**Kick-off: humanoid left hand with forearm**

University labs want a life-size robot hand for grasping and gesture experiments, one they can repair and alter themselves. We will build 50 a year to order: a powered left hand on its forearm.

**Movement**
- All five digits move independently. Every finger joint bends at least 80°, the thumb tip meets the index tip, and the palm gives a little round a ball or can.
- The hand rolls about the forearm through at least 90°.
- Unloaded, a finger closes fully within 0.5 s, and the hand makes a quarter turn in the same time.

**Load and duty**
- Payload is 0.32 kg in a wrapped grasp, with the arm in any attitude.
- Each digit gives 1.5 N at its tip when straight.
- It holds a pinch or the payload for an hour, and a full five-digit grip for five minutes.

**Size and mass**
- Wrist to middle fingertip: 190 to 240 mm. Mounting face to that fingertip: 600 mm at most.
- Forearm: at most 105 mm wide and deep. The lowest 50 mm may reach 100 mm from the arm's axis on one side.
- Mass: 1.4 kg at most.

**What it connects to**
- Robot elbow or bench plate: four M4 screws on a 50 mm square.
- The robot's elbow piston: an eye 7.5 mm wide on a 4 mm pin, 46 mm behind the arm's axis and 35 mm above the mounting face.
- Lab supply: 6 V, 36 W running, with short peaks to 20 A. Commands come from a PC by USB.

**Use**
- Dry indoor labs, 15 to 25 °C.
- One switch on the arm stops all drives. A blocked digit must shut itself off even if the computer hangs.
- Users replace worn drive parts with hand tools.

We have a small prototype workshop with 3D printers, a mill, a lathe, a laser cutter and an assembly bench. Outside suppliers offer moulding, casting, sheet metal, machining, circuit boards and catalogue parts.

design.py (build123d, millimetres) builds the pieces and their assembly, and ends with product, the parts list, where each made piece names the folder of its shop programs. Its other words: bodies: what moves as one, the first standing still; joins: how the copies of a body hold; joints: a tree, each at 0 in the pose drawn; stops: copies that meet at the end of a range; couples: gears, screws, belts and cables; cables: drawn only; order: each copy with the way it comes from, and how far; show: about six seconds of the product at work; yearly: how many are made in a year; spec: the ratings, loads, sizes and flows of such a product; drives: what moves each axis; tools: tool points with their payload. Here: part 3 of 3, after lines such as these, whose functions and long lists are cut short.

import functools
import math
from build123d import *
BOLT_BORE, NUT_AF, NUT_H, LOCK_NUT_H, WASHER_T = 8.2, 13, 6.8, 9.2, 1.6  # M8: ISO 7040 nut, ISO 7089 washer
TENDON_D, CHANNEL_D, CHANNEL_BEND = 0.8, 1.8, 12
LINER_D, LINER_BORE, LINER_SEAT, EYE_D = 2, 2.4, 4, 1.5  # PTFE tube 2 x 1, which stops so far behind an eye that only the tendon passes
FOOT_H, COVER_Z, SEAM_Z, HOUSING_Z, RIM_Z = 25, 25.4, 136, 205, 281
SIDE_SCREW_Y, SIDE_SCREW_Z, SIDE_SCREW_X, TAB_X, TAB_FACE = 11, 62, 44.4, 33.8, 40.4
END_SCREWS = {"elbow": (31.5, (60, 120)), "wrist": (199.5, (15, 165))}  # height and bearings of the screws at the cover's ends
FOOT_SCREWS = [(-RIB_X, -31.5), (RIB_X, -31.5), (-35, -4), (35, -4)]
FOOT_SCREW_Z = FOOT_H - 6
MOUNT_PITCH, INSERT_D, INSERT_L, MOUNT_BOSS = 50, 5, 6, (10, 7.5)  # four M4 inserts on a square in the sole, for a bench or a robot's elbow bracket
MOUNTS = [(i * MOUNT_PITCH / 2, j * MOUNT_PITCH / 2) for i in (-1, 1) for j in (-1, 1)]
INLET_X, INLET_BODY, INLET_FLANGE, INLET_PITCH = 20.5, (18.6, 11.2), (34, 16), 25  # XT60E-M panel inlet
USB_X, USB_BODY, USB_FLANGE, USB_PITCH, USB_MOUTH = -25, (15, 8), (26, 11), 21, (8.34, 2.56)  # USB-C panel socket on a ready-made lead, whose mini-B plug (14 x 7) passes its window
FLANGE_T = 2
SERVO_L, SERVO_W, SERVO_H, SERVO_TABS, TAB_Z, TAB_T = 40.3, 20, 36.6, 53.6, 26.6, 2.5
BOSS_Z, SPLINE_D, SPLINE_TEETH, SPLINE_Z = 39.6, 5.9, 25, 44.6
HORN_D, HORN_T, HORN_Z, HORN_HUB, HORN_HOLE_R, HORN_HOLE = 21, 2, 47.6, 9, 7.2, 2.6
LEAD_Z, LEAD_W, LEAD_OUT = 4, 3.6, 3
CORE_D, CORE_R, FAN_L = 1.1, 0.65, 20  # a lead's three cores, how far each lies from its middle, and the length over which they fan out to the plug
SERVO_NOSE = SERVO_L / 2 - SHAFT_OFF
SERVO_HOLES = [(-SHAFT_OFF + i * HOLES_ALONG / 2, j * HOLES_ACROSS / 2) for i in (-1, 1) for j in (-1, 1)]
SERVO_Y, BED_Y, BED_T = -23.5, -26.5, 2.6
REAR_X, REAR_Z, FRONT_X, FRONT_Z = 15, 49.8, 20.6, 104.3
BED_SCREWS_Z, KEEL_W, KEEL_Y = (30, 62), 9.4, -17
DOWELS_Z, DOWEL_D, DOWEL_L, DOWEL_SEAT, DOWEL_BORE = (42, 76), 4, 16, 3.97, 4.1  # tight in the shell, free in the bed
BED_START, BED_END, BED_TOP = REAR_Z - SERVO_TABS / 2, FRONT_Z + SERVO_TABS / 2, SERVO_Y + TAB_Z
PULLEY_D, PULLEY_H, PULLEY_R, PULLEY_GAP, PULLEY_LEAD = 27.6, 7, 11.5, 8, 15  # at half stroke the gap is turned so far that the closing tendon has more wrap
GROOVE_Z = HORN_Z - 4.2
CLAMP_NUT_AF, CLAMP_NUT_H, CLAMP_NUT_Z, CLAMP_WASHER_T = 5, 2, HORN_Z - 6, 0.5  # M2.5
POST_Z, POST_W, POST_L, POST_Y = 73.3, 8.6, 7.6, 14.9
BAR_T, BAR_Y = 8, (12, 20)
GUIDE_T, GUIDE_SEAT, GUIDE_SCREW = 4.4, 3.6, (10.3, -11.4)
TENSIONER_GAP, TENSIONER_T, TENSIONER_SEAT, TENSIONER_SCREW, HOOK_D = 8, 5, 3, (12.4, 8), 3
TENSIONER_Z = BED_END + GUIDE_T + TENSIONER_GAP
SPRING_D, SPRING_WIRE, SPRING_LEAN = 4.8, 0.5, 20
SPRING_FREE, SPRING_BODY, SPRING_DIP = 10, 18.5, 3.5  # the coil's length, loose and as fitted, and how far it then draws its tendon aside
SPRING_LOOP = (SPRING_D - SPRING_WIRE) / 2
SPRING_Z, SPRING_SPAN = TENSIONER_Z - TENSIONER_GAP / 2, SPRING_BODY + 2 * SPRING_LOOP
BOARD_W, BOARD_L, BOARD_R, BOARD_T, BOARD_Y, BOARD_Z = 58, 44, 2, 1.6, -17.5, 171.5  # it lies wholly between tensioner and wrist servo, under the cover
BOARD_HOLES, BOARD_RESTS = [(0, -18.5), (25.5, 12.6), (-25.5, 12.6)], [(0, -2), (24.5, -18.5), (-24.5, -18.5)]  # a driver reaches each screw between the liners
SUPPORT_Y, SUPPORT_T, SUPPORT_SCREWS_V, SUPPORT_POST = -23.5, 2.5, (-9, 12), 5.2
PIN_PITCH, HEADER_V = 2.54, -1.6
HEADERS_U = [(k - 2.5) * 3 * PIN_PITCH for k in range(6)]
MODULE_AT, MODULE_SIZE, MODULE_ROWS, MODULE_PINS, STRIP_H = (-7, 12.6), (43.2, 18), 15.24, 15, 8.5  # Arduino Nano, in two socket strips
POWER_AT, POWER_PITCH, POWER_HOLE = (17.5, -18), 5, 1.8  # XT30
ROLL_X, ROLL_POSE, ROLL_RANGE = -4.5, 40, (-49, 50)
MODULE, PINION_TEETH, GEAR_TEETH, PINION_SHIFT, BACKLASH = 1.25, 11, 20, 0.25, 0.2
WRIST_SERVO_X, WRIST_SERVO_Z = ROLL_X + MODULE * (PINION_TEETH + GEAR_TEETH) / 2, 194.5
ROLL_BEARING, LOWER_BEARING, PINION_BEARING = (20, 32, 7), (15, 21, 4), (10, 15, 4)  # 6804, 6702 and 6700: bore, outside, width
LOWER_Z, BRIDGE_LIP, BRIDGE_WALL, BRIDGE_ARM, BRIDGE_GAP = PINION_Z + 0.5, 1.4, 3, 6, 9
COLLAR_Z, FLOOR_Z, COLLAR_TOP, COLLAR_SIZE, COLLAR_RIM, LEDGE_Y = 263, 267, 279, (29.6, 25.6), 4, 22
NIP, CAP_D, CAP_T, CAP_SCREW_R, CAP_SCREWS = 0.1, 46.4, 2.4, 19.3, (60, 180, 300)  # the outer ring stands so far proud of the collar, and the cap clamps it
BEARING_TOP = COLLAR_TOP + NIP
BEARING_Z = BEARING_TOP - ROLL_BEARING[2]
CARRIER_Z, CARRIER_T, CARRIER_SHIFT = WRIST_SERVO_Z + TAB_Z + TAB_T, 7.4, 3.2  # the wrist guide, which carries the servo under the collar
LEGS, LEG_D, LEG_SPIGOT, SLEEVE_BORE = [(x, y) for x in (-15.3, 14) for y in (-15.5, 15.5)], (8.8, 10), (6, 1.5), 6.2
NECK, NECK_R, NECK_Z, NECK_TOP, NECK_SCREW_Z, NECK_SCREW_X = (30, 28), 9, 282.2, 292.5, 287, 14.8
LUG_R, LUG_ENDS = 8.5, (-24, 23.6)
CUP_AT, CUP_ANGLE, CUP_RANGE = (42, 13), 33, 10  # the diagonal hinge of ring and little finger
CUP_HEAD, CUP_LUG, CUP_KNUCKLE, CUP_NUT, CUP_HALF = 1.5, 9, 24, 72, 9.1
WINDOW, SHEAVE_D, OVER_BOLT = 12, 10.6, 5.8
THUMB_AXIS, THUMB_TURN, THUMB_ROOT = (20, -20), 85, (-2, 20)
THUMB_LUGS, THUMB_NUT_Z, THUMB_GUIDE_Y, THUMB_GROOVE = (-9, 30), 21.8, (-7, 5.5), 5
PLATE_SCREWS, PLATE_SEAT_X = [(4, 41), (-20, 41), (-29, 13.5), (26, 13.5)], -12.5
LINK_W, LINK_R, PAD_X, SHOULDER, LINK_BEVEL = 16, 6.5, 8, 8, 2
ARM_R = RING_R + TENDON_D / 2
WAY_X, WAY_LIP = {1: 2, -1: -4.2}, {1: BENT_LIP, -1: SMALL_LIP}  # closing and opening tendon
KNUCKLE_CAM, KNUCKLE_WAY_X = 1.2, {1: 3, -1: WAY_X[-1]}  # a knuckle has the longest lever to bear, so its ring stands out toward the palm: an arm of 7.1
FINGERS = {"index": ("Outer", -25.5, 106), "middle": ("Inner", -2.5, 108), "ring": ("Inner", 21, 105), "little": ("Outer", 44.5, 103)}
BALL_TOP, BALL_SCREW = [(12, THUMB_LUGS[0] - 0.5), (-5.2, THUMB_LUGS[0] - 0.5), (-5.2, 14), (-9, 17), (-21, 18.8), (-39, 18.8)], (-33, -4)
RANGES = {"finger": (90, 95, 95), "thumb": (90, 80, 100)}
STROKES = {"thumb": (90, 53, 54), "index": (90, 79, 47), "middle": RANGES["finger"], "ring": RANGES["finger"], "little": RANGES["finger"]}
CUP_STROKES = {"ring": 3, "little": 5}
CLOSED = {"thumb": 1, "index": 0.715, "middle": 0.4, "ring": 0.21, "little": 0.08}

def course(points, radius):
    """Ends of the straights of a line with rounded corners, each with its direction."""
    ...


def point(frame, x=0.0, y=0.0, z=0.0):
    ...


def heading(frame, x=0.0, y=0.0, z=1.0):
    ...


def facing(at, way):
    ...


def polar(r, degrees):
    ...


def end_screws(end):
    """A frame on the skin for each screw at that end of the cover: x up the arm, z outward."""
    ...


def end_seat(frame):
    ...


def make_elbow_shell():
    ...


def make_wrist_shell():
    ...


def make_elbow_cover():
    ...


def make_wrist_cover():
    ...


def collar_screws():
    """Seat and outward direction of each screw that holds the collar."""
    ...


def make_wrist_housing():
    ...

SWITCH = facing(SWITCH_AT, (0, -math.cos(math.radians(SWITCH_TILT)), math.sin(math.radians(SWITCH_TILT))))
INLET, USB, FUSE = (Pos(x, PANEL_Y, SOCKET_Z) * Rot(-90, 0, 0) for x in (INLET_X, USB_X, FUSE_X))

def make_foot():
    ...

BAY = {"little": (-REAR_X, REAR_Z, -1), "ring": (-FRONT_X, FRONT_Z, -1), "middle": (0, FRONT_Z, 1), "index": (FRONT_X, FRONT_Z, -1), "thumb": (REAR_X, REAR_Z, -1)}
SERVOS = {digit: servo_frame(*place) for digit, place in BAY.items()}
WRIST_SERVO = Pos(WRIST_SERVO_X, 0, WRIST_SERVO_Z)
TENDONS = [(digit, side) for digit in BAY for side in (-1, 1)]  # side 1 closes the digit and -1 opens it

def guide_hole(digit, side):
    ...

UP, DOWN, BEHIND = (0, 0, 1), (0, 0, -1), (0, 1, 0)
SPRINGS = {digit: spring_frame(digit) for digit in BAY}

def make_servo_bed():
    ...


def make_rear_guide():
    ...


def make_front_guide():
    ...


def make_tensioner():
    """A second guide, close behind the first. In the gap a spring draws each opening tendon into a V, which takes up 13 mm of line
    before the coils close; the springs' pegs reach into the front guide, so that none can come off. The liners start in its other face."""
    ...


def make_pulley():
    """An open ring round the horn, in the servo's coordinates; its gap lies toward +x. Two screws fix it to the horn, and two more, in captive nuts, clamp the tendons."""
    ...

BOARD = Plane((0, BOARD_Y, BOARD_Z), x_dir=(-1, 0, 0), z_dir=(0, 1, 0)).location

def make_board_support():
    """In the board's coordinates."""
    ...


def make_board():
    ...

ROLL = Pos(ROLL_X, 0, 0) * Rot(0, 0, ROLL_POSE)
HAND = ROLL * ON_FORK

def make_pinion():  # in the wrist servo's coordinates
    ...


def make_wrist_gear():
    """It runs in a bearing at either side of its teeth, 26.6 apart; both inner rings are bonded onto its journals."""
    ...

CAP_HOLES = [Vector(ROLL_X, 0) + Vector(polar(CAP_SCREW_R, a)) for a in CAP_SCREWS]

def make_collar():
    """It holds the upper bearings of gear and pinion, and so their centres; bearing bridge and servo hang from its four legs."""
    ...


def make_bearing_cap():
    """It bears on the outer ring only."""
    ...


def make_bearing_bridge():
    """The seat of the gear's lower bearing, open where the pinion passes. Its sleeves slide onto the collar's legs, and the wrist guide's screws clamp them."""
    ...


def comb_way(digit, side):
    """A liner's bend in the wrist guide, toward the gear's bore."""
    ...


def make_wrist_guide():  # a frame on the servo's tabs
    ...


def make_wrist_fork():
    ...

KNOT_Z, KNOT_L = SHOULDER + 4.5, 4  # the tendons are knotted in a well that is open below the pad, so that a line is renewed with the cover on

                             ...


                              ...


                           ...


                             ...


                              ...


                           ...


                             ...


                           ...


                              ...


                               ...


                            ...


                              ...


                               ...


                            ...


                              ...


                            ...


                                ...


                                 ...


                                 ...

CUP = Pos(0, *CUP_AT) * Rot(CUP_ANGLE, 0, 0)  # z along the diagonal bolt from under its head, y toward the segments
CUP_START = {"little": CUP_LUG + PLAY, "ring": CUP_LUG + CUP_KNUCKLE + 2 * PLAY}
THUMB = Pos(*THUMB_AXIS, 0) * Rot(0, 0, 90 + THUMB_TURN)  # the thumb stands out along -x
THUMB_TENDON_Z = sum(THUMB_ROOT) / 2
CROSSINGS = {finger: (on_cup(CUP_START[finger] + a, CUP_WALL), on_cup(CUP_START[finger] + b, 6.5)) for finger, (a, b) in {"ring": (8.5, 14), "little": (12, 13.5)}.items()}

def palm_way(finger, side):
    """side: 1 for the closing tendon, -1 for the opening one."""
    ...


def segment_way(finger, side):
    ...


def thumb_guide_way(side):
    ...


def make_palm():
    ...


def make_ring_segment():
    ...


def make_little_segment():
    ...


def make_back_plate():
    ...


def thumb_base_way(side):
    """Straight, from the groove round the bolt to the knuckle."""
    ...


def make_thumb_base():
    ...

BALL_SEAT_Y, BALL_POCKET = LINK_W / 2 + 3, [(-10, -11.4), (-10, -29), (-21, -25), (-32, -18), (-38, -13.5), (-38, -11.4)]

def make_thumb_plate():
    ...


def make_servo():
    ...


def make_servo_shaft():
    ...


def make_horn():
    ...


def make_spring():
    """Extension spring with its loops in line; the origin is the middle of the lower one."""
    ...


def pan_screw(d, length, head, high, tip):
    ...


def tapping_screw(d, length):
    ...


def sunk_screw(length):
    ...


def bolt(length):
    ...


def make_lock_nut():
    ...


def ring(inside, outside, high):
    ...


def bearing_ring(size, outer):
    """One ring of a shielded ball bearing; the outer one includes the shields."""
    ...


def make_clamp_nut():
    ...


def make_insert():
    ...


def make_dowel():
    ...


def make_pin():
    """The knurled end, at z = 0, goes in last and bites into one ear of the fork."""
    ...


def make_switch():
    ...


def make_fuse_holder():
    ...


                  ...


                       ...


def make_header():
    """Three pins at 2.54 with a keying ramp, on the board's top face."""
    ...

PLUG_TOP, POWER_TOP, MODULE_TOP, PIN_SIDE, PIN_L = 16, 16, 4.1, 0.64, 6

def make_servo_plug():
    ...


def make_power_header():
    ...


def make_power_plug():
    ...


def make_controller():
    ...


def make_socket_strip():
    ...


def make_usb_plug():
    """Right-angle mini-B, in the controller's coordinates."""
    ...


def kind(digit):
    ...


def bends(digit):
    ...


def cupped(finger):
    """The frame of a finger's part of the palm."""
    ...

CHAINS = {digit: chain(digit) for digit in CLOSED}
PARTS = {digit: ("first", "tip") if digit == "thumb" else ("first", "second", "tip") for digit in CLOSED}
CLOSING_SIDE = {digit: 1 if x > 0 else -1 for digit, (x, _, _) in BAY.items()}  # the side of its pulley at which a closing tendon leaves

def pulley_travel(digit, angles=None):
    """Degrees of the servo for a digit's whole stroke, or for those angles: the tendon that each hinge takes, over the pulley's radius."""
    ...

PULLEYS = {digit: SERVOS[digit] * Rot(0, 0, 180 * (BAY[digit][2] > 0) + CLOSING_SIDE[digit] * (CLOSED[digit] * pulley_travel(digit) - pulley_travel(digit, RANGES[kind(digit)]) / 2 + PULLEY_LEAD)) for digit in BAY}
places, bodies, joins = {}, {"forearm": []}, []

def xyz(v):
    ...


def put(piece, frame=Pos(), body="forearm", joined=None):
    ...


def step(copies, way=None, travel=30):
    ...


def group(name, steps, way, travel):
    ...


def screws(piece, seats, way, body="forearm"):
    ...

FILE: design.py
def shell_steps():
    dowels = [put("Dowel", facing((0, BED_Y - DOWEL_L / 2, z), BEHIND), joined=("Elbow shell-1", "press")) for z in DOWELS_Z]
    return [step(put("Elbow shell")), step(dowels, BEHIND, 12), step(put("Wrist shell", joined=("Elbow shell-1", "glue")), UP), step(put("Wrist housing", joined=("Wrist shell-1", "glue")), UP)]


def foot_steps():
    steps = [step(put("Foot")), step([put("Insert", facing((*at, 0), DOWN), joined=("Foot-1", "press")) for at in MOUNTS], DOWN, 10),
             step(put("Stop switch", SWITCH, joined=("Foot-1", "snap")), heading(SWITCH)), step([put("Supply inlet", INLET), put("USB socket", USB)], BEHIND),
             step(put("Fuse holder", FUSE, joined=("Foot-1", "snap")), BEHIND),
             *[screws(size, [point(frame, side * pitch / 2, 0, FLANGE_T) for side in (-1, 1)], BEHIND) for size, frame, pitch in (("Guide screw", INLET, INLET_PITCH), ("Small screw", USB, USB_PITCH))]]
    return group("foot", steps, DOWN, 20) + [screws("Long sunk screw", [(x, y, FOOT_SCREW_Z) for x, y in FOOT_SCREWS], DOWN)]


ON_BOARD = BOARD * Pos(0, 0, BOARD_T)
CONTROLLER, POWER = ON_BOARD * Pos(*MODULE_AT, STRIP_H), ON_BOARD * Pos(*POWER_AT) * Rot(0, 0, 90)
HEADERS = dict(zip(("wrist", "thumb", "index", "middle", "ring", "little"), (ON_BOARD * Pos(u, HEADER_V) for u in HEADERS_U)))


def board_steps():
    """The board goes in with the wrist in place, and comes out the same way: every lead has a plug, and every screw a straight way for the driver."""
    soldered = ("Board-1", "solder")
    strips = [put("Socket strip", CONTROLLER * Pos(0, side * MODULE_ROWS / 2, -STRIP_H), joined=soldered) for side in (-1, 1)]
    steps = [step(put("Board", BOARD)), step(strips, BEHIND), step(put("Power header", POWER, joined=soldered), BEHIND),
             step([put("Servo header", frame, joined=soldered) for frame in HEADERS.values()], BEHIND)]
    return [step(put("Board support", BOARD), BEHIND, 70), screws("Short sunk screw", [(0, SUPPORT_Y + SUPPORT_T, BOARD_Z + v) for v in SUPPORT_SCREWS_V], BEHIND),
            *group("board", steps, BEHIND, 70), screws("Small screw", [point(ON_BOARD, *at) for at in BOARD_HOLES], BEHIND)]


def servo_screws(frame):
    return screws("Servo screw", [point(frame, x, y, TAB_Z + TAB_T) for x, y in SERVO_HOLES], heading(frame))


def horn_screw(frame, body):
    return screws("Horn screw", [point(frame, z=HORN_Z)], heading(frame), body)


def pulley_steps(frame, body):
    """The clamp screws stand off the horn by the tendon under their washers."""
    seats = lambda z: [frame * Pos(0, side * HORN_HOLE_R, z) for side in (-1, 1)]
    steps = [step(put("Pulley", frame, body)), step(put("Horn", frame, body), BEHIND, 12),
             screws("Small screw", [point(frame, side * HORN_HOLE_R, 0, HORN_Z) for side in (-1, 1)], BEHIND, body),
             step([put("Clamp nut", seat, body) for seat in seats(CLAMP_NUT_Z)], (0, -1, 0), 8)]
    for k, seat in enumerate(seats(HORN_Z + TENDON_D)):
        clamp = [step(put("Clamp screw", seat * Pos(0, 0, CLAMP_WASHER_T), body)), step(put("Clamp washer", seat, body), (0, -1, 0), 10)]
        steps += group(f"{body} clamp {k + 1}", clamp, BEHIND, 12)
    return group(body, steps, BEHIND, 30) + [horn_screw(frame, body)]


def bay_steps():
    # Each spring hooks on a peg of the tensioner, captive between the two guides, and its other loop rides on an opening tendon
    tensioner = [step(put("Tensioner")), step([put("Spring", frame) for frame in SPRINGS.values()], DOWN, 12)]
    bed = [step(put("Servo bed"))]
    for digit, frame in SERVOS.items():
        bed += [step([put("Finger servo", frame), put("Finger servo shaft", PULLEYS[digit], digit + " pulley")], BEHIND, 50), servo_screws(frame)]
    bed += [step(put("Front guide"), UP, 20), screws("Guide screw", [(side * GUIDE_SCREW[0], GUIDE_SCREW[1], BED_END + GUIDE_SEAT) for side in (-1, 1)], UP),
            *group("tensioner", tensioner, UP, 20), screws("Guide screw", [(side * TENSIONER_SCREW[0], TENSIONER_SCREW[1], TENSIONER_Z + TENSIONER_SEAT) for side in (-1, 1)], UP)]
    steps = [*group("bed", bed, BEHIND, 80), step([put("Bed screw", facing((0, KEEL_Y - 0.1, z), BEHIND)) for z in BED_SCREWS_Z], BEHIND, 60),
             step(put("Rear guide"), BEHIND), screws("Servo screw", [(0, BAR_Y[1], POST_Z)], BEHIND)]
    for digit, frame in PULLEYS.items():
        steps += pulley_steps(frame, digit + " pulley")
    return steps


def wrist_steps():
    """The wrist is built on the bench, where its liners are threaded and its gears greased, and goes into the housing whole."""
    pinion = [step(put("Pinion", WRIST_SERVO, "pinion")), step(put("Horn", WRIST_SERVO, "pinion"), DOWN, 12),
              screws("Small screw", [point(WRIST_SERVO, 0, side * HORN_HOLE_R, HORN_Z - HORN_T) for side in (-1, 1)], DOWN, "pinion")]
    drive = [step(put("Wrist guide")), step([put("Wrist servo", WRIST_SERVO), put("Wrist servo shaft", WRIST_SERVO, "pinion")], DOWN, 25),
             screws("Guide screw", [point(WRIST_SERVO, x, y, TAB_Z) for x, y in SERVO_HOLES], DOWN), *group("pinion", pinion, UP, 20), horn_screw(WRIST_SERVO, "pinion")]
    def bearing(name, at, seat, body, bonded_to, way):
        return step([put(f"{name} bearing outer ring", Pos(*at), joined=(seat, "press")), put(f"{name} bearing inner ring", Pos(*at), body, bonded_to and (bonded_to, "glue"))], way, 40)

    bridge = [step(put("Bearing bridge")), bearing("Lower", (ROLL_X, 0, LOWER_Z), "Bearing bridge-1", "hand", "Wrist gear-1", UP)]
    steps = [step(put("Collar")), bearing("Wrist", (ROLL_X, 0, BEARING_Z), "Collar-1", "hand", "Wrist gear-1", UP), bearing("Pinion", (WRIST_SERVO_X, 0, FLOOR_Z), "Collar-1", "pinion", None, DOWN),
             step(put("Bearing cap"), UP, 10), screws("Short sunk screw", [(at.X, at.Y, BEARING_TOP + CAP_T) for at in CAP_HOLES], UP)]
    steps += [step(put("Wrist gear", ROLL, "hand"), DOWN, 65), *group("bridge", bridge, DOWN, 25), step(put("Wrist fork", ROLL, "hand"), UP, 20),
              *[screws("Short sunk screw", [point(ROLL, side * NECK_SCREW_X, 0, NECK_SCREW_Z)], heading(ROLL, side, 0, 0), "hand") for side in (-1, 1)],
              *group("wrist drive", drive, DOWN, 45), screws("Servo screw", [(*at, CARRIER_Z) for at in LEGS], DOWN)]
    way_in = {"put": ["@wrist"], "path": [[0, 0, RIM_Z - COLLAR_Z + 1], [-CARRIER_SHIFT, 0, 0], [0, 0, 70]]}
    return [{"group": "wrist", "steps": steps}, way_in, *[screws("Sunk screw", [seat], out) for seat, out in collar_screws()]]


links, covers = {}, {}


def digit_steps(digit):
    """Each link goes onto the tongue before it and is pinned."""
    steps = []
    for part, (_, frame) in zip(PARTS[digit], CHAINS[digit]):
        size, body = FINGERS[digit][0] if digit in FINGERS else "Thumb", f"{digit} {part}"
        links[body] = put(f"{size} {part} link", frame, body)
        covers[body] = put(f"{size} {part} cover", frame, body, (links[body], "glue"))
        side = -1 if digit in ("index", "thumb") else 1
        pin = put("Pin", frame * Pos(0, side * LINK_W / 2, 0) * Rot(side * 90, 0, 0), body, (links[body], "press"))
        steps += [step(links[body], heading(frame), 18), step(pin, heading(frame, 0, side, 0), 17)]
    return steps


def cover_steps(digit):
    return [step(covers[f"{digit} {part}"], heading(frame, -1, 0, 0), 16) for part, (_, frame) in zip(PARTS[digit], CHAINS[digit])]


def hand_steps():
    palm_side, back, ulnar = heading(HAND, 1, 0, 0), heading(HAND, -1, 0, 0), heading(HAND, 0, 1, 0)
    cup, thumb = HAND * CUP, HAND * THUMB
    nut_end, head_end = (HAND * Pos(0, y, 0) * Rot(turn, 0, 0) for y, turn in zip(LUG_ENDS, (90, -90)))
    steps = [step(put("Palm", HAND, "hand"))] + digit_steps("middle") + digit_steps("index") + cover_steps("index")
    steps += group("thumb", [step(put("Thumb base", thumb, "thumb base")), *digit_steps("thumb")], heading(thumb, -1, 0, 0), 30)
    steps += [step(put("Lock nut", HAND * Pos(*THUMB_AXIS, THUMB_NUT_Z), "hand"), heading(HAND), 12),
              step(put("Thumb bolt", HAND * Pos(*THUMB_AXIS, THUMB_LUGS[0]) * Rot(180, 0, 0), "hand"), -heading(HAND), 45)]
    wrist_bolt = [step(put("Wrist bolt", head_end * Pos(0, 0, WASHER_T), "hand")), step(put("Washer", head_end, "hand"), -ulnar, 65)]
    steps = [*group("hand", steps, heading(HAND), 30), step(put("Lock nut", nut_end, "hand"), -ulnar, 12), *group("wrist bolt", wrist_bolt, ulnar, 65)]
    for finger in ("ring", "little"):
        steps += group(finger, [step(put(f"{finger.title()} segment", cupped(finger), f"{finger} palm")), *digit_steps(finger)], back, 70)
    steps += [step(put("Lock nut", cup * Pos(0, 0, CUP_NUT), "hand"), palm_side, 20), step(put("Palm bolt", cup * Pos(0, 0, CUP_HEAD) * Rot(180, 0, 0), "hand"), -heading(cup), 85)]
    for finger, size in zip(FINGERS, ("Index", "Middle", "Middle", "Little")):
        seat = f"{finger.title()} segment-1" if finger in CUP_START else "Palm-1"
        steps.append(step(put(f"{size} knuckle plate", CHAINS[finger][0][0], f"{finger} palm" if finger in CUP_START else "hand", (seat, "glue")), back, 10))
    for digit in ("thumb", "middle", "ring", "little"):
        steps += cover_steps(digit)
    return steps + [step(put("Back plate", HAND, "hand"), back, 20), screws("Sunk screw", [point(HAND, PLATE_SEAT_X, y, z) for y, z in PLATE_SCREWS], back, "hand"),
                    step(put("Thumb plate", thumb, "thumb base"), heading(thumb, 0, 1, 0), 22), screws("Sunk screw", [point(thumb, BALL_SCREW[0], BALL_SEAT_Y, BALL_SCREW[1])], heading(thumb, 0, 1, 0), "thumb base")]


def closing_steps():
    plugs = [put("Servo plug", frame, joined=(f"Servo header-{k}", "press")) for k, frame in enumerate(HEADERS.values(), 1)]
    controller = put("Controller", CONTROLLER, joined=("Socket strip-1", "press"))
    joins.append([controller, "Socket strip-2", "press"])
    return [step(controller, BEHIND, 50), step(put("USB plug", CONTROLLER, joined=(controller, "press")), (-1, 0, 0), 7),
            step(plugs, BEHIND, 15), step(put("Power plug", POWER, joined=("Power header-1", "press")), BEHIND, 15),
            *group("cover", [step(put("Elbow cover")), step(put("Wrist cover", joined=("Elbow cover-1", "glue")), UP)], BEHIND, 50),
            *[screws("Short sunk screw", [(side * SIDE_SCREW_X, SIDE_SCREW_Y, SIDE_SCREW_Z)], (side, 0, 0)) for side in (-1, 1)],
            *[screws("Short sunk screw", [end_seat(frame)], heading(frame)) for end in END_SCREWS for frame in end_screws(end)]]


# The liners are pushed home in the palm as the hand goes onto the fork. Before the cover closes, each tendon is knotted and fed from its fingertip
# down its own liner to the tensioner, and clamped on its pulley; the order leaves liners and tendons out
order = shell_steps() + bay_steps() + foot_steps() + wrist_steps() + board_steps() + hand_steps() + closing_steps()

# ---------------------------------------------------------------- joints
joints, couples = [], []


def hinge(name, on, moves, at, axis, span=None):
    joints.append({"name": name, "type": "hinge", "on": on, "moves": moves, "at": xyz(at), "axis": xyz(axis), **({"range": [round(a, 2) for a in span]} if span else {})})


hinge("wrist", "forearm", "hand", point(ROLL, z=BEARING_TOP), UP, ROLL_RANGE)
hinge("pinion", "forearm", "pinion", point(WRIST_SERVO, z=BOSS_Z), UP)

couples.append({"follows": "pinion", "drive": "wrist", "ratio": -GEAR_TEETH / PINION_TEETH, "between": ["Pinion-1", "Wrist gear-1"]})
for digit in BAY:
    travel, closed, on = pulley_travel(digit), CLOSED[digit], "hand"
    hinge(digit, "forearm", digit + " pulley", point(SERVOS[digit], z=BOSS_Z), (0, CLOSING_SIDE[digit], 0), (-closed * travel, (1 - closed) * travel))
    hinges = [(f"{digit} {part}", frame.position, heading(frame, 0, 1, 0)) for part, (frame, _) in zip(PARTS[digit], CHAINS[digit])]
    spans = list(zip(RANGES[kind(digit)], STROKES[digit]))
    if digit == "thumb":
        hinges.insert(0, ("thumb base", point(HAND * THUMB, z=THUMB_TENDON_Z), heading(HAND)))
    if digit in CUP_START:
        hinges.insert(0, (f"{digit} palm", point(HAND * CUP, z=CUP_START[digit] + CUP_KNUCKLE / 2), -heading(HAND * CUP)))
        spans.insert(0, (CUP_RANGE, CUP_STROKES[digit]))
    for (body, at, axis), (span, stroke) in zip(hinges, spans):
        hinge(body + " hinge", on, body, at, axis, (-closed * stroke, span - closed * stroke))
        couples.append({"follows": body + " hinge", "drive": digit, "ratio": round(stroke / travel, 5), "cable": True})
        on = body


# ---------------------------------------------------------------- tendons and leads
def run(body, points, radius=3, frame=Pos()):
    return [[body, xyz(p), xyz(d)] for p, d in course([point(frame, *p) for p in points], radius)]


def mark(body, frame, at, way=UP):
    return [body, xyz(point(frame, *at)), xyz(heading(frame, *way))]


def liner(digit, side):
    """From its seat in the tensioner, through wrist guide, gear and palm, to its seat under the knuckle, before the diagonal hinge or in the thumb's guide."""
    (x, y), top, comb = guide_hole(digit, side), TENSIONER_Z + TENSIONER_T, comb_way(digit, side)
    inside = thumb_guide_way(side) if digit == "thumb" else palm_way(digit, side)
    entry, pitch = Vector(inside[0]), LINER_D + 0.1
    in_hub = (1.5 * pitch, side * pitch / 2) if digit == "thumb" else (side * pitch / 2, (list(FINGERS).index(digit) - 1.5) * pitch)
    through = run("forearm", [(x, y, top - LINER_SEAT + 1), (x, y, top + 3), Vector(comb[0]) - (0, 0, 4), comb[1], point(ROLL, *in_hub, LOWER_Z + 1.5), point(ROLL, *in_hub, FLOOR_Z)], CHANNEL_BEND)
    beside_bolt = (entry.X, entry.Y, -4) if digit == "thumb" else (side * (BOLT_BORE + LINER_D + 0.3) / 2, entry.Y, -1.5)
    through += run("hand", [point(ROLL, *in_hub, NECK_Z), point(ROLL, *in_hub, NECK_TOP), point(HAND, *beside_bolt), point(HAND, *entry)], CHANNEL_BEND)[:-1]
    through += run("hand", inside, CHANNEL_BEND, HAND)
    return {"d": LINER_D, "finish": "black plastic", "through": through}


def tendon(digit, side):
    """From its clamp on the pulley to its knot in the fingertip."""
    (x, y), frame, body = guide_hole(digit, side), PULLEYS[digit], digit + " pulley"
    way = [(x, y, POST_Z - BAR_T / 2), (x, y, POST_Z + BAR_T / 2 + 1)] * (BAY[digit][1] == REAR_Z) + [(x, y, BED_END), (x, y, BED_END + GUIDE_T - 0.3)]
    turn, target = -side * CLOSING_SIDE[digit], point(frame.inverse(), *way[0])
    leaves = (turn * math.degrees(math.atan2(target.Y, target.X)) - math.degrees(math.acos(PULLEY_R / math.hypot(target.X, target.Y)))) % 360
    through = [mark(body, frame, (0.8, turn * (HORN_HOLE_R + 1.6), HORN_Z + TENDON_D / 2), (1, -turn * 0.55, 0)), mark(body, frame, (HORN_D / 2 - 0.5, turn * 3.2, HORN_Z + 0.5), (1, -turn * 0.4, -0.1)),
               mark(body, frame, (PULLEY_R - 0.1, turn * 3.1, GROOVE_Z + 1.6), (0, turn * 0.2, -1))]
    unwinds = min((CLOSED[digit] if side > 0 else 1 - CLOSED[digit]) * pulley_travel(digit), 100)
    first, last = 24, max(leaves - max(25, unwinds / 2), 25)
    count = math.ceil((last - first) / 40)
    for a in (first + (last - first) * k / count for k in range(count + 1)):
        through.append(mark(body, frame, (*polar(PULLEY_R + 0.05, turn * a), GROOVE_Z), (*polar(1, turn * (a + 90)), 0)))
    if side < 0:
        way.append(point(SPRINGS[digit], z=SPRING_SPAN + SPRING_LOOP - (SPRING_WIRE + TENDON_D) / 2 - 0.4))
    way += [(x, y, TENSIONER_Z + 0.3), (x, y, TENSIONER_Z + 1.8)]
    tangent = point(frame, *polar(PULLEY_R + 0.05, turn * leaves), GROOVE_Z)
    clear = tangent + (Vector(way[0]) - tangent).normalized() * PULLEY_R * math.radians(unwinds) * 0.75
    through += run("forearm", [clear, *way], 1.5)[:-1] + liner(digit, side)["through"]
    if digit == "thumb":
        through.append(mark("hand", HAND, (thumb_guide_way(side)[-1][0], THUMB_GUIDE_Y[0], THUMB_TENDON_Z), (0, -1, 0)))
        if side < 0:
            through.append(mark("hand", HAND * Pos(*THUMB_AXIS), (-OVER_BOLT, 0, THUMB_TENDON_Z), (0, -1, 0)))
            through.append(mark("thumb base", HAND * THUMB, (0, OVER_BOLT, THUMB_TENDON_Z), (-1, 0, 0)))
        else:
            through.append(mark("hand", HAND * Pos(*THUMB_AXIS), (*polar(OVER_BOLT + 0.4, 25), THUMB_TENDON_Z), (*polar(1, -62), 0)))
        start, end = thumb_base_way(side)
        along = (end - start).normalized()
        through += run("thumb base", [start + along * 2, end - along * 2], frame=HAND * THUMB)
    if digit in CUP_START:
        wall, mouth = (Vector(side * OVER_BOLT, *at) for at in CROSSINGS[digit])
        through += [mark("hand", HAND, wall, mouth - wall), *run(f"{digit} palm", segment_way(digit, side), CHANNEL_BEND, cupped(digit))]
    on = through[-1][0]
    for k, (part, (before, frame)) in enumerate(zip(PARTS[digit], CHAINS[digit])):
        body, bend = f"{digit} {part}", bends(digit)[k - len(PARTS[digit])]
        knuckle = k == 0 and digit in FINGERS
        x, cam, touch = (KNUCKLE_WAY_X if knuckle else WAY_X)[side], KNUCKLE_CAM * (knuckle and side > 0), bend / 2 if side > 0 else 12
        (u, w), (along, across) = polar(ARM_R, touch), polar(1, touch)
        if k > 0 or digit in FINGERS:
            through.append(mark(on, before, (x, 0, -SHOULDER - 1.5)))
        through.append(mark(on, before, (side * u + cam, 0, -w), (side * across, 0, along)))
        if side < 0:
            through.append(mark(body, frame, (side * u, 0, w), (-side * across, 0, along)))
        through.append(mark(body, frame, (x, 0, SHOULDER + 1.5)))
        on = body
    return {"d": TENDON_D, "finish": "dark grey braid", "through": through + [mark(on, frame, (x, 0, KNOT_Z + 2))]}


def lead(d, finish, points):
    return {"d": d, "finish": finish, "through": run("forearm", points, 3.2 * d)}


def servo_lead(name):
    """Ground, supply and pulse cores from the servo's grommet, beside the bed, to its plug."""
    start = point(SERVOS.get(name, WRIST_SERVO), SERVO_NOSE + LEAD_OUT, 0, LEAD_Z)
    plug = point(HEADERS[name], z=PLUG_TOP)
    s, y, high = math.copysign(1, start.X), start.Y, plug.Y + {"wrist": 5, "little": 5, "index": 11.5}.get(name, 8.5)  # each passes over those whose plugs lie further out
    if name == "wrist":
        way = [(31.6, 0, start.Z), (31.6, 0, 179), (27, high, plug.Z)]
    elif name == "middle":
        way = [(0, y, SPRING_Z), (-6.5, -11, SPRING_Z), (-6.5, -3, SPRING_Z), (-6.5, -1, 154), (plug.X, high, 160)]
    elif BAY[name][1] == REAR_Z:
        way = [(start.X, y, 16), (s * 28, y, 16), (s * 28, y, 36), (s * 28.5, -4, 56), (s * 32.4, 0.5, 72), (s * 32.4, 0.5, 134), (s * 30.5, 3, 154), (s * 29, high, plug.Z)]
    else:
        way = [(start.X, y, 77), (s * 33, y, 77), (s * 32.4, -12, 90), (s * 32.4, -2.2, 110), (s * 32.4, -2.2, 134), (s * 33.6, -1, 154), (s * 33, high, plug.Z)]
    marks = course([start, *way, (plug.X, high, plug.Z), plug], 4.5)[::-1]
    cores = []
    for k, colour in ((-1, "brown"), (0, "red"), (1, "orange")):
        across, before, through = Vector(CORE_R * math.cos(math.radians(120 * k)), 0, CORE_R * math.sin(math.radians(120 * k))), marks[0][1], []
        for at, along in marks:
            across -= (before + along) * (across.dot(along) / (1 + before.dot(along)))
            spread = Vector(0, 0, k * (PIN_PITCH - CORE_D / 2) * max(1 - (at - plug).length / FAN_L, 0))
            through.insert(0, ["forearm", xyz(at + across + spread), xyz(along)])
            before = along
        cores.append({"d": CORE_D, "finish": f"{colour} rubber", "through": through})
    return cores


def up_to_board(pole):
    """A supply core from the foot, past the servos, and over into its plug."""
    plug, y = point(POWER, 0, pole * POWER_PITCH / 2, POWER_TOP), -10.5 - 1.8 * pole
    high = 10 - 1.4 * pole
    return [(27.5, y - 1, 10.5), (31.5, y - 2, 24), (32.5, y - 2, 40), (35.6, y - 2, 74), (34.6, y + 1, 112), (32.3, y + 1.5, 130), (31, y + 1.5, plug.Z), (16 - pole, high, plug.Z), (plug.X, high, plug.Z), plug]


# Rails: 6 V servo supply from an outside unit, 6 A running and 15 A for the moment in which all six start; XT60 inlet, fuse (10 A, slow) right behind it,
#        stop switch (20 A), XT30 plug, board. There a transistor (Q1) switches the servos' rail, and each servo has a resettable fuse (3 A) and a shunt (30 milliohms).
#        Logic, 0.05 A: 5 V from a low-drop regulator behind a diode and 220 uF, in regulation down to 5.4 V on the supply and over 4.5 V down to 4.9;
#        or from USB, which also keeps it alive with the switch off; the grounds are common. The USB lead's four cores are drawn as one cable
# Each servo holds its own driver and potentiometer, and takes ground, 6 V (2.5 A at stall) and its pulse by one three-core lead; header, pulse, current monitor:
#        wrist J1 D2 U2, thumb J2 D3 U2, index J3 D6 U2, middle J4 D9 U3, ring J5 D11 U3, little J6 D12 U3. The stop switch cuts all six. There are no brakes or fans.
# Stall: the monitors (INA3221, on A4 and A5) average each shunt in steps of 1.3 mA. The controller ends any move, closing, opening or of the wrist, at 0.9 A, and at once
#        eases it to what holds, 0.35 A at most. A servo that stays over 1.2 A for half a second latches its monitor's warning, which opens Q1 without the controller;
#        Q1 is open too until the controller has set those limits and raised D8.
# Heat:  air enters at the foot and leaves by the cover's slots. A pinch (4 W) or the rated grasp (3 W) is held without end, with the servos under 50 C in a room at 22.
#        The controller follows each servo's temperature from its current and the board's thermistor (A6), and lets go at 55 C: after ten minutes with all five at 0.35 A.
cables = [line(*way) for line in (tendon, liner) for way in TENDONS[::-1]] + [core for name in HEADERS for core in servo_lead(name)] + [
    lead(2.4, "red rubber", [point(INLET, -3.6, 0, -13), point(INLET, -3.6, 0, -36), point(FUSE, 3, 0, -36), point(FUSE, 3, 0, -27)]),
    lead(2.4, "red rubber", [point(FUSE, -3, 0, -27), point(FUSE, -3, 0, -42), point(SWITCH, -4, 0, -36), point(SWITCH, -4, 0, -21)]),
    lead(2.4, "red rubber", [point(SWITCH, 4, 0, -21), point(SWITCH, 4, 0, -34), (4, -14, 6), *up_to_board(1)]),
    lead(2.4, "black rubber", [point(INLET, 3.6, 0, -13), point(INLET, 3.6, 0, -28), *up_to_board(-1)]),
    lead(2.6, "black rubber", [point(USB, 0, 0, -14), point(USB, 0, 0, -28), (-26.5, -12, 9), (-31.5, -14, 24), (-32.5, -14, 40), (-35.6, -14, 74), (-34.6, -10, 112), (-32.3, -9.5, 131), (-31.5, -8, 152),
                               point(CONTROLLER, MODULE_SIZE[0] / 2 + 10, -18, MODULE_TOP), point(CONTROLLER, MODULE_SIZE[0] / 2 + 7.4, -8, MODULE_TOP + 2)])]


def copies_of(piece, shape):
    return [frame * shape for frame in places[piece]]


if __name__ == "__main__":
    assembly = Compound(children=[
        *copies_of("Foot", make_foot()),  # Foot
        *copies_of("Elbow shell", make_elbow_shell()),  # Elbow shell
        *copies_of("Wrist shell", make_wrist_shell()),  # Wrist shell
        *copies_of("Elbow cover", make_elbow_cover()),  # Elbow cover
        *copies_of("Wrist cover", make_wrist_cover()),  # Wrist cover
        *copies_of("Wrist housing", make_wrist_housing()),  # Wrist housing
        *copies_of("Servo bed", make_servo_bed()),  # Servo bed
        *copies_of("Front guide", make_front_guide()),  # Front guide
        *copies_of("Rear guide", make_rear_guide()),  # Rear guide
        *copies_of("Tensioner", make_tensioner()),  # Tensioner
        *copies_of("Pulley", make_pulley()),  # Pulley
        *copies_of("Board support", make_board_support()),  # Board support
        *copies_of("Board", make_board()),  # Board
        *copies_of("Wrist guide", make_wrist_guide()),  # Wrist guide
        *copies_of("Pinion", make_pinion()),  # Pinion
        *copies_of("Wrist gear", make_wrist_gear()),  # Wrist gear
        *copies_of("Collar", make_collar()),  # Collar
        *copies_of("Bearing cap", make_bearing_cap()),  # Bearing cap
        *copies_of("Bearing bridge", make_bearing_bridge()),  # Bearing bridge
        *copies_of("Wrist fork", make_wrist_fork()),  # Wrist fork
        *copies_of("Palm", make_palm()),  # Palm
        *copies_of("Ring segment", make_ring_segment()),  # Ring segment
        *copies_of("Little segment", make_little_segment()),  # Little segment
        *copies_of("Thumb base", make_thumb_base()),  # Thumb base
        *copies_of("Back plate", make_back_plate()),  # Back plate
        *copies_of("Thumb plate", make_thumb_plate()),  # Thumb plate
        *copies_of("Inner first link", make_inner_first_link()),  # Inner first link
        *copies_of("Inner first cover", make_inner_first_cover()),  # Inner first cover
        *copies_of("Inner second link", make_inner_second_link()),  # Inner second link
        *copies_of("Inner second cover", make_inner_second_cover()),  # Inner second cover
        *copies_of("Inner tip link", make_inner_tip_link()),  # Inner tip link
        *copies_of("Inner tip cover", make_inner_tip_cover()),  # Inner tip cover
        *copies_of("Outer first link", make_outer_first_link()),  # Outer first link
        *copies_of("Outer first cover", make_outer_first_cover()),  # Outer first cover
        *copies_of("Outer second link", make_outer_second_link()),  # Outer second link
        *copies_of("Outer second cover", make_outer_second_cover()),  # Outer second cover
        *copies_of("Outer tip link", make_outer_tip_link()),  # Outer tip link
        *copies_of("Outer tip cover", make_outer_tip_cover()),  # Outer tip cover
        *copies_of("Thumb first link", make_thumb_first_link()),  # Thumb first link
        *copies_of("Thumb first cover", make_thumb_first_cover()),  # Thumb first cover
        *copies_of("Thumb tip link", make_thumb_tip_link()),  # Thumb tip link
        *copies_of("Thumb tip cover", make_thumb_tip_cover()),  # Thumb tip cover
        *copies_of("Index knuckle plate", make_index_knuckle_plate()),  # Index knuckle plate
        *copies_of("Middle knuckle plate", make_middle_knuckle_plate()),  # Middle knuckle plate
        *copies_of("Little knuckle plate", make_little_knuckle_plate()),  # Little knuckle plate
        *copies_of("Finger servo", make_servo()),  # Finger servo
        *copies_of("Finger servo shaft", make_servo_shaft()),  # Finger servo shaft
        *copies_of("Wrist servo", make_servo()),  # Wrist servo
        *copies_of("Wrist servo shaft", make_servo_shaft()),  # Wrist servo shaft
        *copies_of("Horn", make_horn()),  # Horn
        *copies_of("Spring", make_spring()),  # Spring
        *copies_of("Wrist bearing inner ring", bearing_ring(ROLL_BEARING, False)),  # Wrist bearing inner ring
        *copies_of("Wrist bearing outer ring", bearing_ring(ROLL_BEARING, True)),  # Wrist bearing outer ring
        *copies_of("Lower bearing inner ring", bearing_ring(LOWER_BEARING, False)),  # Lower bearing inner ring
        *copies_of("Lower bearing outer ring", bearing_ring(LOWER_BEARING, True)),  # Lower bearing outer ring
        *copies_of("Pinion bearing inner ring", bearing_ring(PINION_BEARING, False)),  # Pinion bearing inner ring
        *copies_of("Pinion bearing outer ring", bearing_ring(PINION_BEARING, True)),  # Pinion bearing outer ring
        *copies_of("Fuse holder", make_fuse_holder()),  # Fuse holder
        *copies_of("Stop switch", make_switch()),  # Stop switch
        *copies_of("Supply inlet", make_inlet()),  # Supply inlet
        *copies_of("USB socket", make_usb_socket()),  # USB socket
        *copies_of("Controller", make_controller()),  # Controller
        *copies_of("Socket strip", make_socket_strip()),  # Socket strip
        *copies_of("USB plug", make_usb_plug()),  # USB plug
        *copies_of("Servo header", make_header()),  # Servo header
        *copies_of("Servo plug", make_servo_plug()),  # Servo plug
        *copies_of("Power header", make_power_header()),  # Power header
        *copies_of("Power plug", make_power_plug()),  # Power plug
        *copies_of("Pin", make_pin()),  # Pin
        *copies_of("Palm bolt", bolt(80)),  # Palm bolt
        *copies_of("Wrist bolt", bolt(60)),  # Wrist bolt
        *copies_of("Thumb bolt", bolt(40)),  # Thumb bolt
        *copies_of("Washer", ring(8.4, 16, WASHER_T)),  # Washer
        *copies_of("Insert", make_insert()),  # Insert
        *copies_of("Dowel", make_dowel()),  # Dowel
        *copies_of("Clamp screw", pan_screw(2.5, 8, 5, 2.1, (1.9, 0.3))),  # Clamp screw
        *copies_of("Clamp washer", ring(2.7, 6, CLAMP_WASHER_T)),  # Clamp washer
        *copies_of("Clamp nut", make_clamp_nut()),  # Clamp nut
        *copies_of("Lock nut", make_lock_nut()),  # Lock nut
        *copies_of("Horn screw", pan_screw(3, 8, 5.6, 2.4, (2.3, 0.36))),  # Horn screw
        *copies_of("Servo screw", tapping_screw(2.9, 13)),  # Servo screw
        *copies_of("Guide screw", tapping_screw(2.9, 9.5)),  # Guide screw
        *copies_of("Small screw", tapping_screw(2.2, 6.5)),  # Small screw
        *copies_of("Short sunk screw", sunk_screw(10)),  # Short sunk screw
        *copies_of("Sunk screw", sunk_screw(12)),  # Sunk screw
        *copies_of("Long sunk screw", sunk_screw(16)),  # Long sunk screw
        *copies_of("Bed screw", sunk_screw(20)),  # Bed screw
    ])

RED, BLACK, WHITE = "#ea4a32 plastic", "#18171a plastic", "#e9e6df plastic"
FINGER_SERVO, WRIST_SERVO_UNIT = "standard coreless servo 6 V 2.5 A, 14 kgf cm, 180 degrees", "standard metal-gear servo 6 V 2.5 A, 11 kgf cm, 180 degrees"
SHAFT_THREAD = [{"male": False, "d": 3, "pitch": 0.5, "from": [0, 0, SPLINE_Z], "to": [0, 0, SPLINE_Z - 7]}]


def printed(colour, *names):
    return {name: {"folder": name.lower().replace(" ", "_"), "material": "ABS", "finish": colour} for name in names}


def bought(name, finish, grams, material="PA6", **more):
    return {"bought": name, "finish": finish, "material": material, "grams": grams, **more}


def move(**shares):
    """Joint values at which each digit named is closed by that share of its stroke."""
    return {name: value if name == "wrist" else round((value - CLOSED[name]) * pulley_travel(name), 1) for name, value in shares.items()}


product = {
    "name": "Tendon-driven humanoid hand and forearm",
    "yearly": 50,
    "pieces": {
        **printed(RED, "Elbow shell", "Wrist shell", "Elbow cover", "Wrist cover", "Wrist housing", "Back plate", "Thumb plate", *[n for n in places if n.endswith(("first cover", "second cover", "tip cover", "knuckle plate"))]),
        **printed(BLACK, "Foot", "Collar", "Bearing cap", "Wrist fork", "Palm", "Ring segment", "Little segment", "Thumb base", *[n for n in places if n.endswith(" link")]),
        **printed(WHITE, "Servo bed", "Front guide", "Rear guide", "Tensioner", "Pulley", "Board support", "Wrist guide", "Bearing bridge", "Pinion", "Wrist gear"),
        "Board": {"folder": "board", "material": "FR4", "finish": "#1d3f8f plastic"},
        "Finger servo": bought(FINGER_SERVO, "black plastic", 62),
        "Finger servo shaft": bought(FINGER_SERVO, "brass", 3, "brass", threads=SHAFT_THREAD),
        "Wrist servo": bought(WRIST_SERVO_UNIT, "black plastic", 51),
        "Wrist servo shaft": bought(WRIST_SERVO_UNIT, "brass", 3, "brass", threads=SHAFT_THREAD),
        "Horn": bought("round horn 25T, 21 mm", "black plastic", 1),
        "Spring": bought(f"extension spring {SPRING_WIRE} x {SPRING_D}, {SPRING_FREE} long free", "steel", 0.4, "spring steel"),
        "Wrist bearing inner ring": {"bought": "BEARING 6804", "grams": 6},
        "Wrist bearing outer ring": {"bought": "BEARING 6804", "grams": 12},
        "Lower bearing inner ring": bought("ball bearing 6702, 15 x 21 x 4", "steel", 1.3, "bearing steel 100Cr6"),
        "Lower bearing outer ring": bought("ball bearing 6702, 15 x 21 x 4", "steel", 2.1, "bearing steel 100Cr6"),
        "Pinion bearing inner ring": bought("ball bearing 6700, 10 x 15 x 4", "steel", 0.7, "bearing steel 100Cr6"),
        "Pinion bearing outer ring": bought("ball bearing 6700, 10 x 15 x 4", "steel", 1.2, "bearing steel 100Cr6"),
        "Fuse holder": bought("snap-in panel fuse holder 5 x 20, with a slow 10 A fuse", "black plastic", 5),
        "Stop switch": bought("round snap-in rocker switch 20 mm, latching, 12 V 20 A", "black plastic", 5),
        "Supply inlet": bought("XT60E-M panel inlet 6 V 30 A", "yellow plastic", 5),
        "USB socket": bought("USB-C panel socket", "black plastic", 3),
        "Controller": bought("Arduino Nano controller module 5 V", "#12706a paint", 6, "FR4"),
        "Socket strip": bought("socket strip 15 pins 2.54", "black plastic", 1.1),
        "USB plug": bought("USB mini-B right-angle plug", "black plastic", 2),
        "Servo header": bought("keyed header 3 pins 2.54, 4 A", "white plastic", 0.3),
        "Servo plug": bought("keyed plug 3 pins 2.54, 4 A", "black plastic", 0.4),
        "Power header": bought("XT30 board header 15 A", "yellow plastic", 1),
        "Power plug": bought("XT30 plug 15 A", "yellow plastic", 1),
        "Pin": bought("knurled hinge pin 3 x 16, stainless", "steel", 0.9, "stainless steel 304"),
        "Palm bolt": {"bought": "ISO4762 M8x80", "finish": "blackened steel"},
        "Wrist bolt": {"bought": "ISO4762 M8x60", "finish": "blackened steel"},
        "Thumb bolt": {"bought": "ISO4762 M8x40", "finish": "blackened steel"},
        "Washer": {"bought": "ISO7089 M8", "finish": "blackened steel"},
        "Lock nut": {"bought": "ISO7040 M8", "finish": "blackened steel"},
        "Insert": {"bought": "INSERT M4x6"},
        "Dowel": {"bought": "ISO2338 4x16"},
        "Clamp screw": {"bought": "ISO7045 M2.5x8"},
        "Clamp washer": {"bought": "ISO7089 M2.5"},
        "Clamp nut": {"bought": "ISO4032 M2.5"},
        "Horn screw": {"bought": "ISO7045 M3x8"},
        "Servo screw": {"bought": "TAPPING 2.9x13"},
        "Guide screw": {"bought": "TAPPING 2.9x9.5"},
        "Small screw": {"bought": "TAPPING 2.2x6.5"},
        "Short sunk screw": {"bought": "WOOD 3x10"},
        "Sunk screw": {"bought": "WOOD 3x12", "finish": "blackened steel"},
        "Long sunk screw": {"bought": "WOOD 3x16"},
        "Bed screw": {"bought": "WOOD 3x20"},
    },
    "bodies": bodies,
    "joins": joins,
    "joints": joints,
    "stops": [{"joint": "thumb base hinge", "at": 0, "between": ["Thumb base-1", "Palm-1"]}],
    "couples": couples,
    "cables": cables,
    "order": order,
    # Peak is the stall torque at 6 V, at the wrist after the 20:11 pair and its losses; rated is a third of it.
    # A tendon pulls 39 N at the rated torque, 43 N where a move ends and 119 N at stall. Of the 43, 26 come through liner and lips to the knuckle, whose arm is 7.1;
    # less the opening tendon and the pin's friction, that is 1.55 N at the longest finger's straight tip. The same friction then keeps the grip: the 26 N stay
    # while the pulley holds 16, which is 0.35 A. The wrist's upper bearing takes the tendons' thrust, 0.6 kN at most; with the arm level, the loaded hand's 0.75 N m puts 28 N on each of the two.
    "drives": [{"joint": digit, "by": [f"Finger servo-{k}", f"Finger servo shaft-{k}"], "rated": 0.45, "peak": 1.37, "speed": 460} for k, digit in enumerate(BAY, 1)]
    + [{"joint": "wrist", "by": ["Wrist servo-1", "Wrist servo shaft-1"], "rated": 0.6, "peak": 1.8, "speed": 235}],
    "tools": [{"on": "Palm-1", "at": xyz(point(HAND, 35, 10, 70)), "payload_kg": 0.32}]
    + [{"on": links[digit + " tip"], "at": xyz(point(CHAINS[digit][-1][1], PAD_X, 0, 20)), "payload_kg": 0.15} for digit in BAY],  # the grasp, and 1.5 N at each fingertip
    "show": [{"move": move(thumb=0.01, index=0.01, middle=0.01, ring=0.01, little=0.01), "seconds": 1.1},
             {"move": move(wrist=45), "seconds": 0.7},
             {"move": move(wrist=-45), "seconds": 1},
             {"move": move(index=0.85, middle=0.85, ring=0.7, little=0.7, thumb=0.2), "seconds": 1.1},
             {"move": move(index=0.01, middle=0.01, wrist=0), "seconds": 0.9},
             {"move": move(**CLOSED), "seconds": 1.2}],
    "spec": {"grams": 1200, "volts": 6, "watts": 36, "mates": [["Foot-1", f"holes {MOUNT_PITCH}"]]},
}
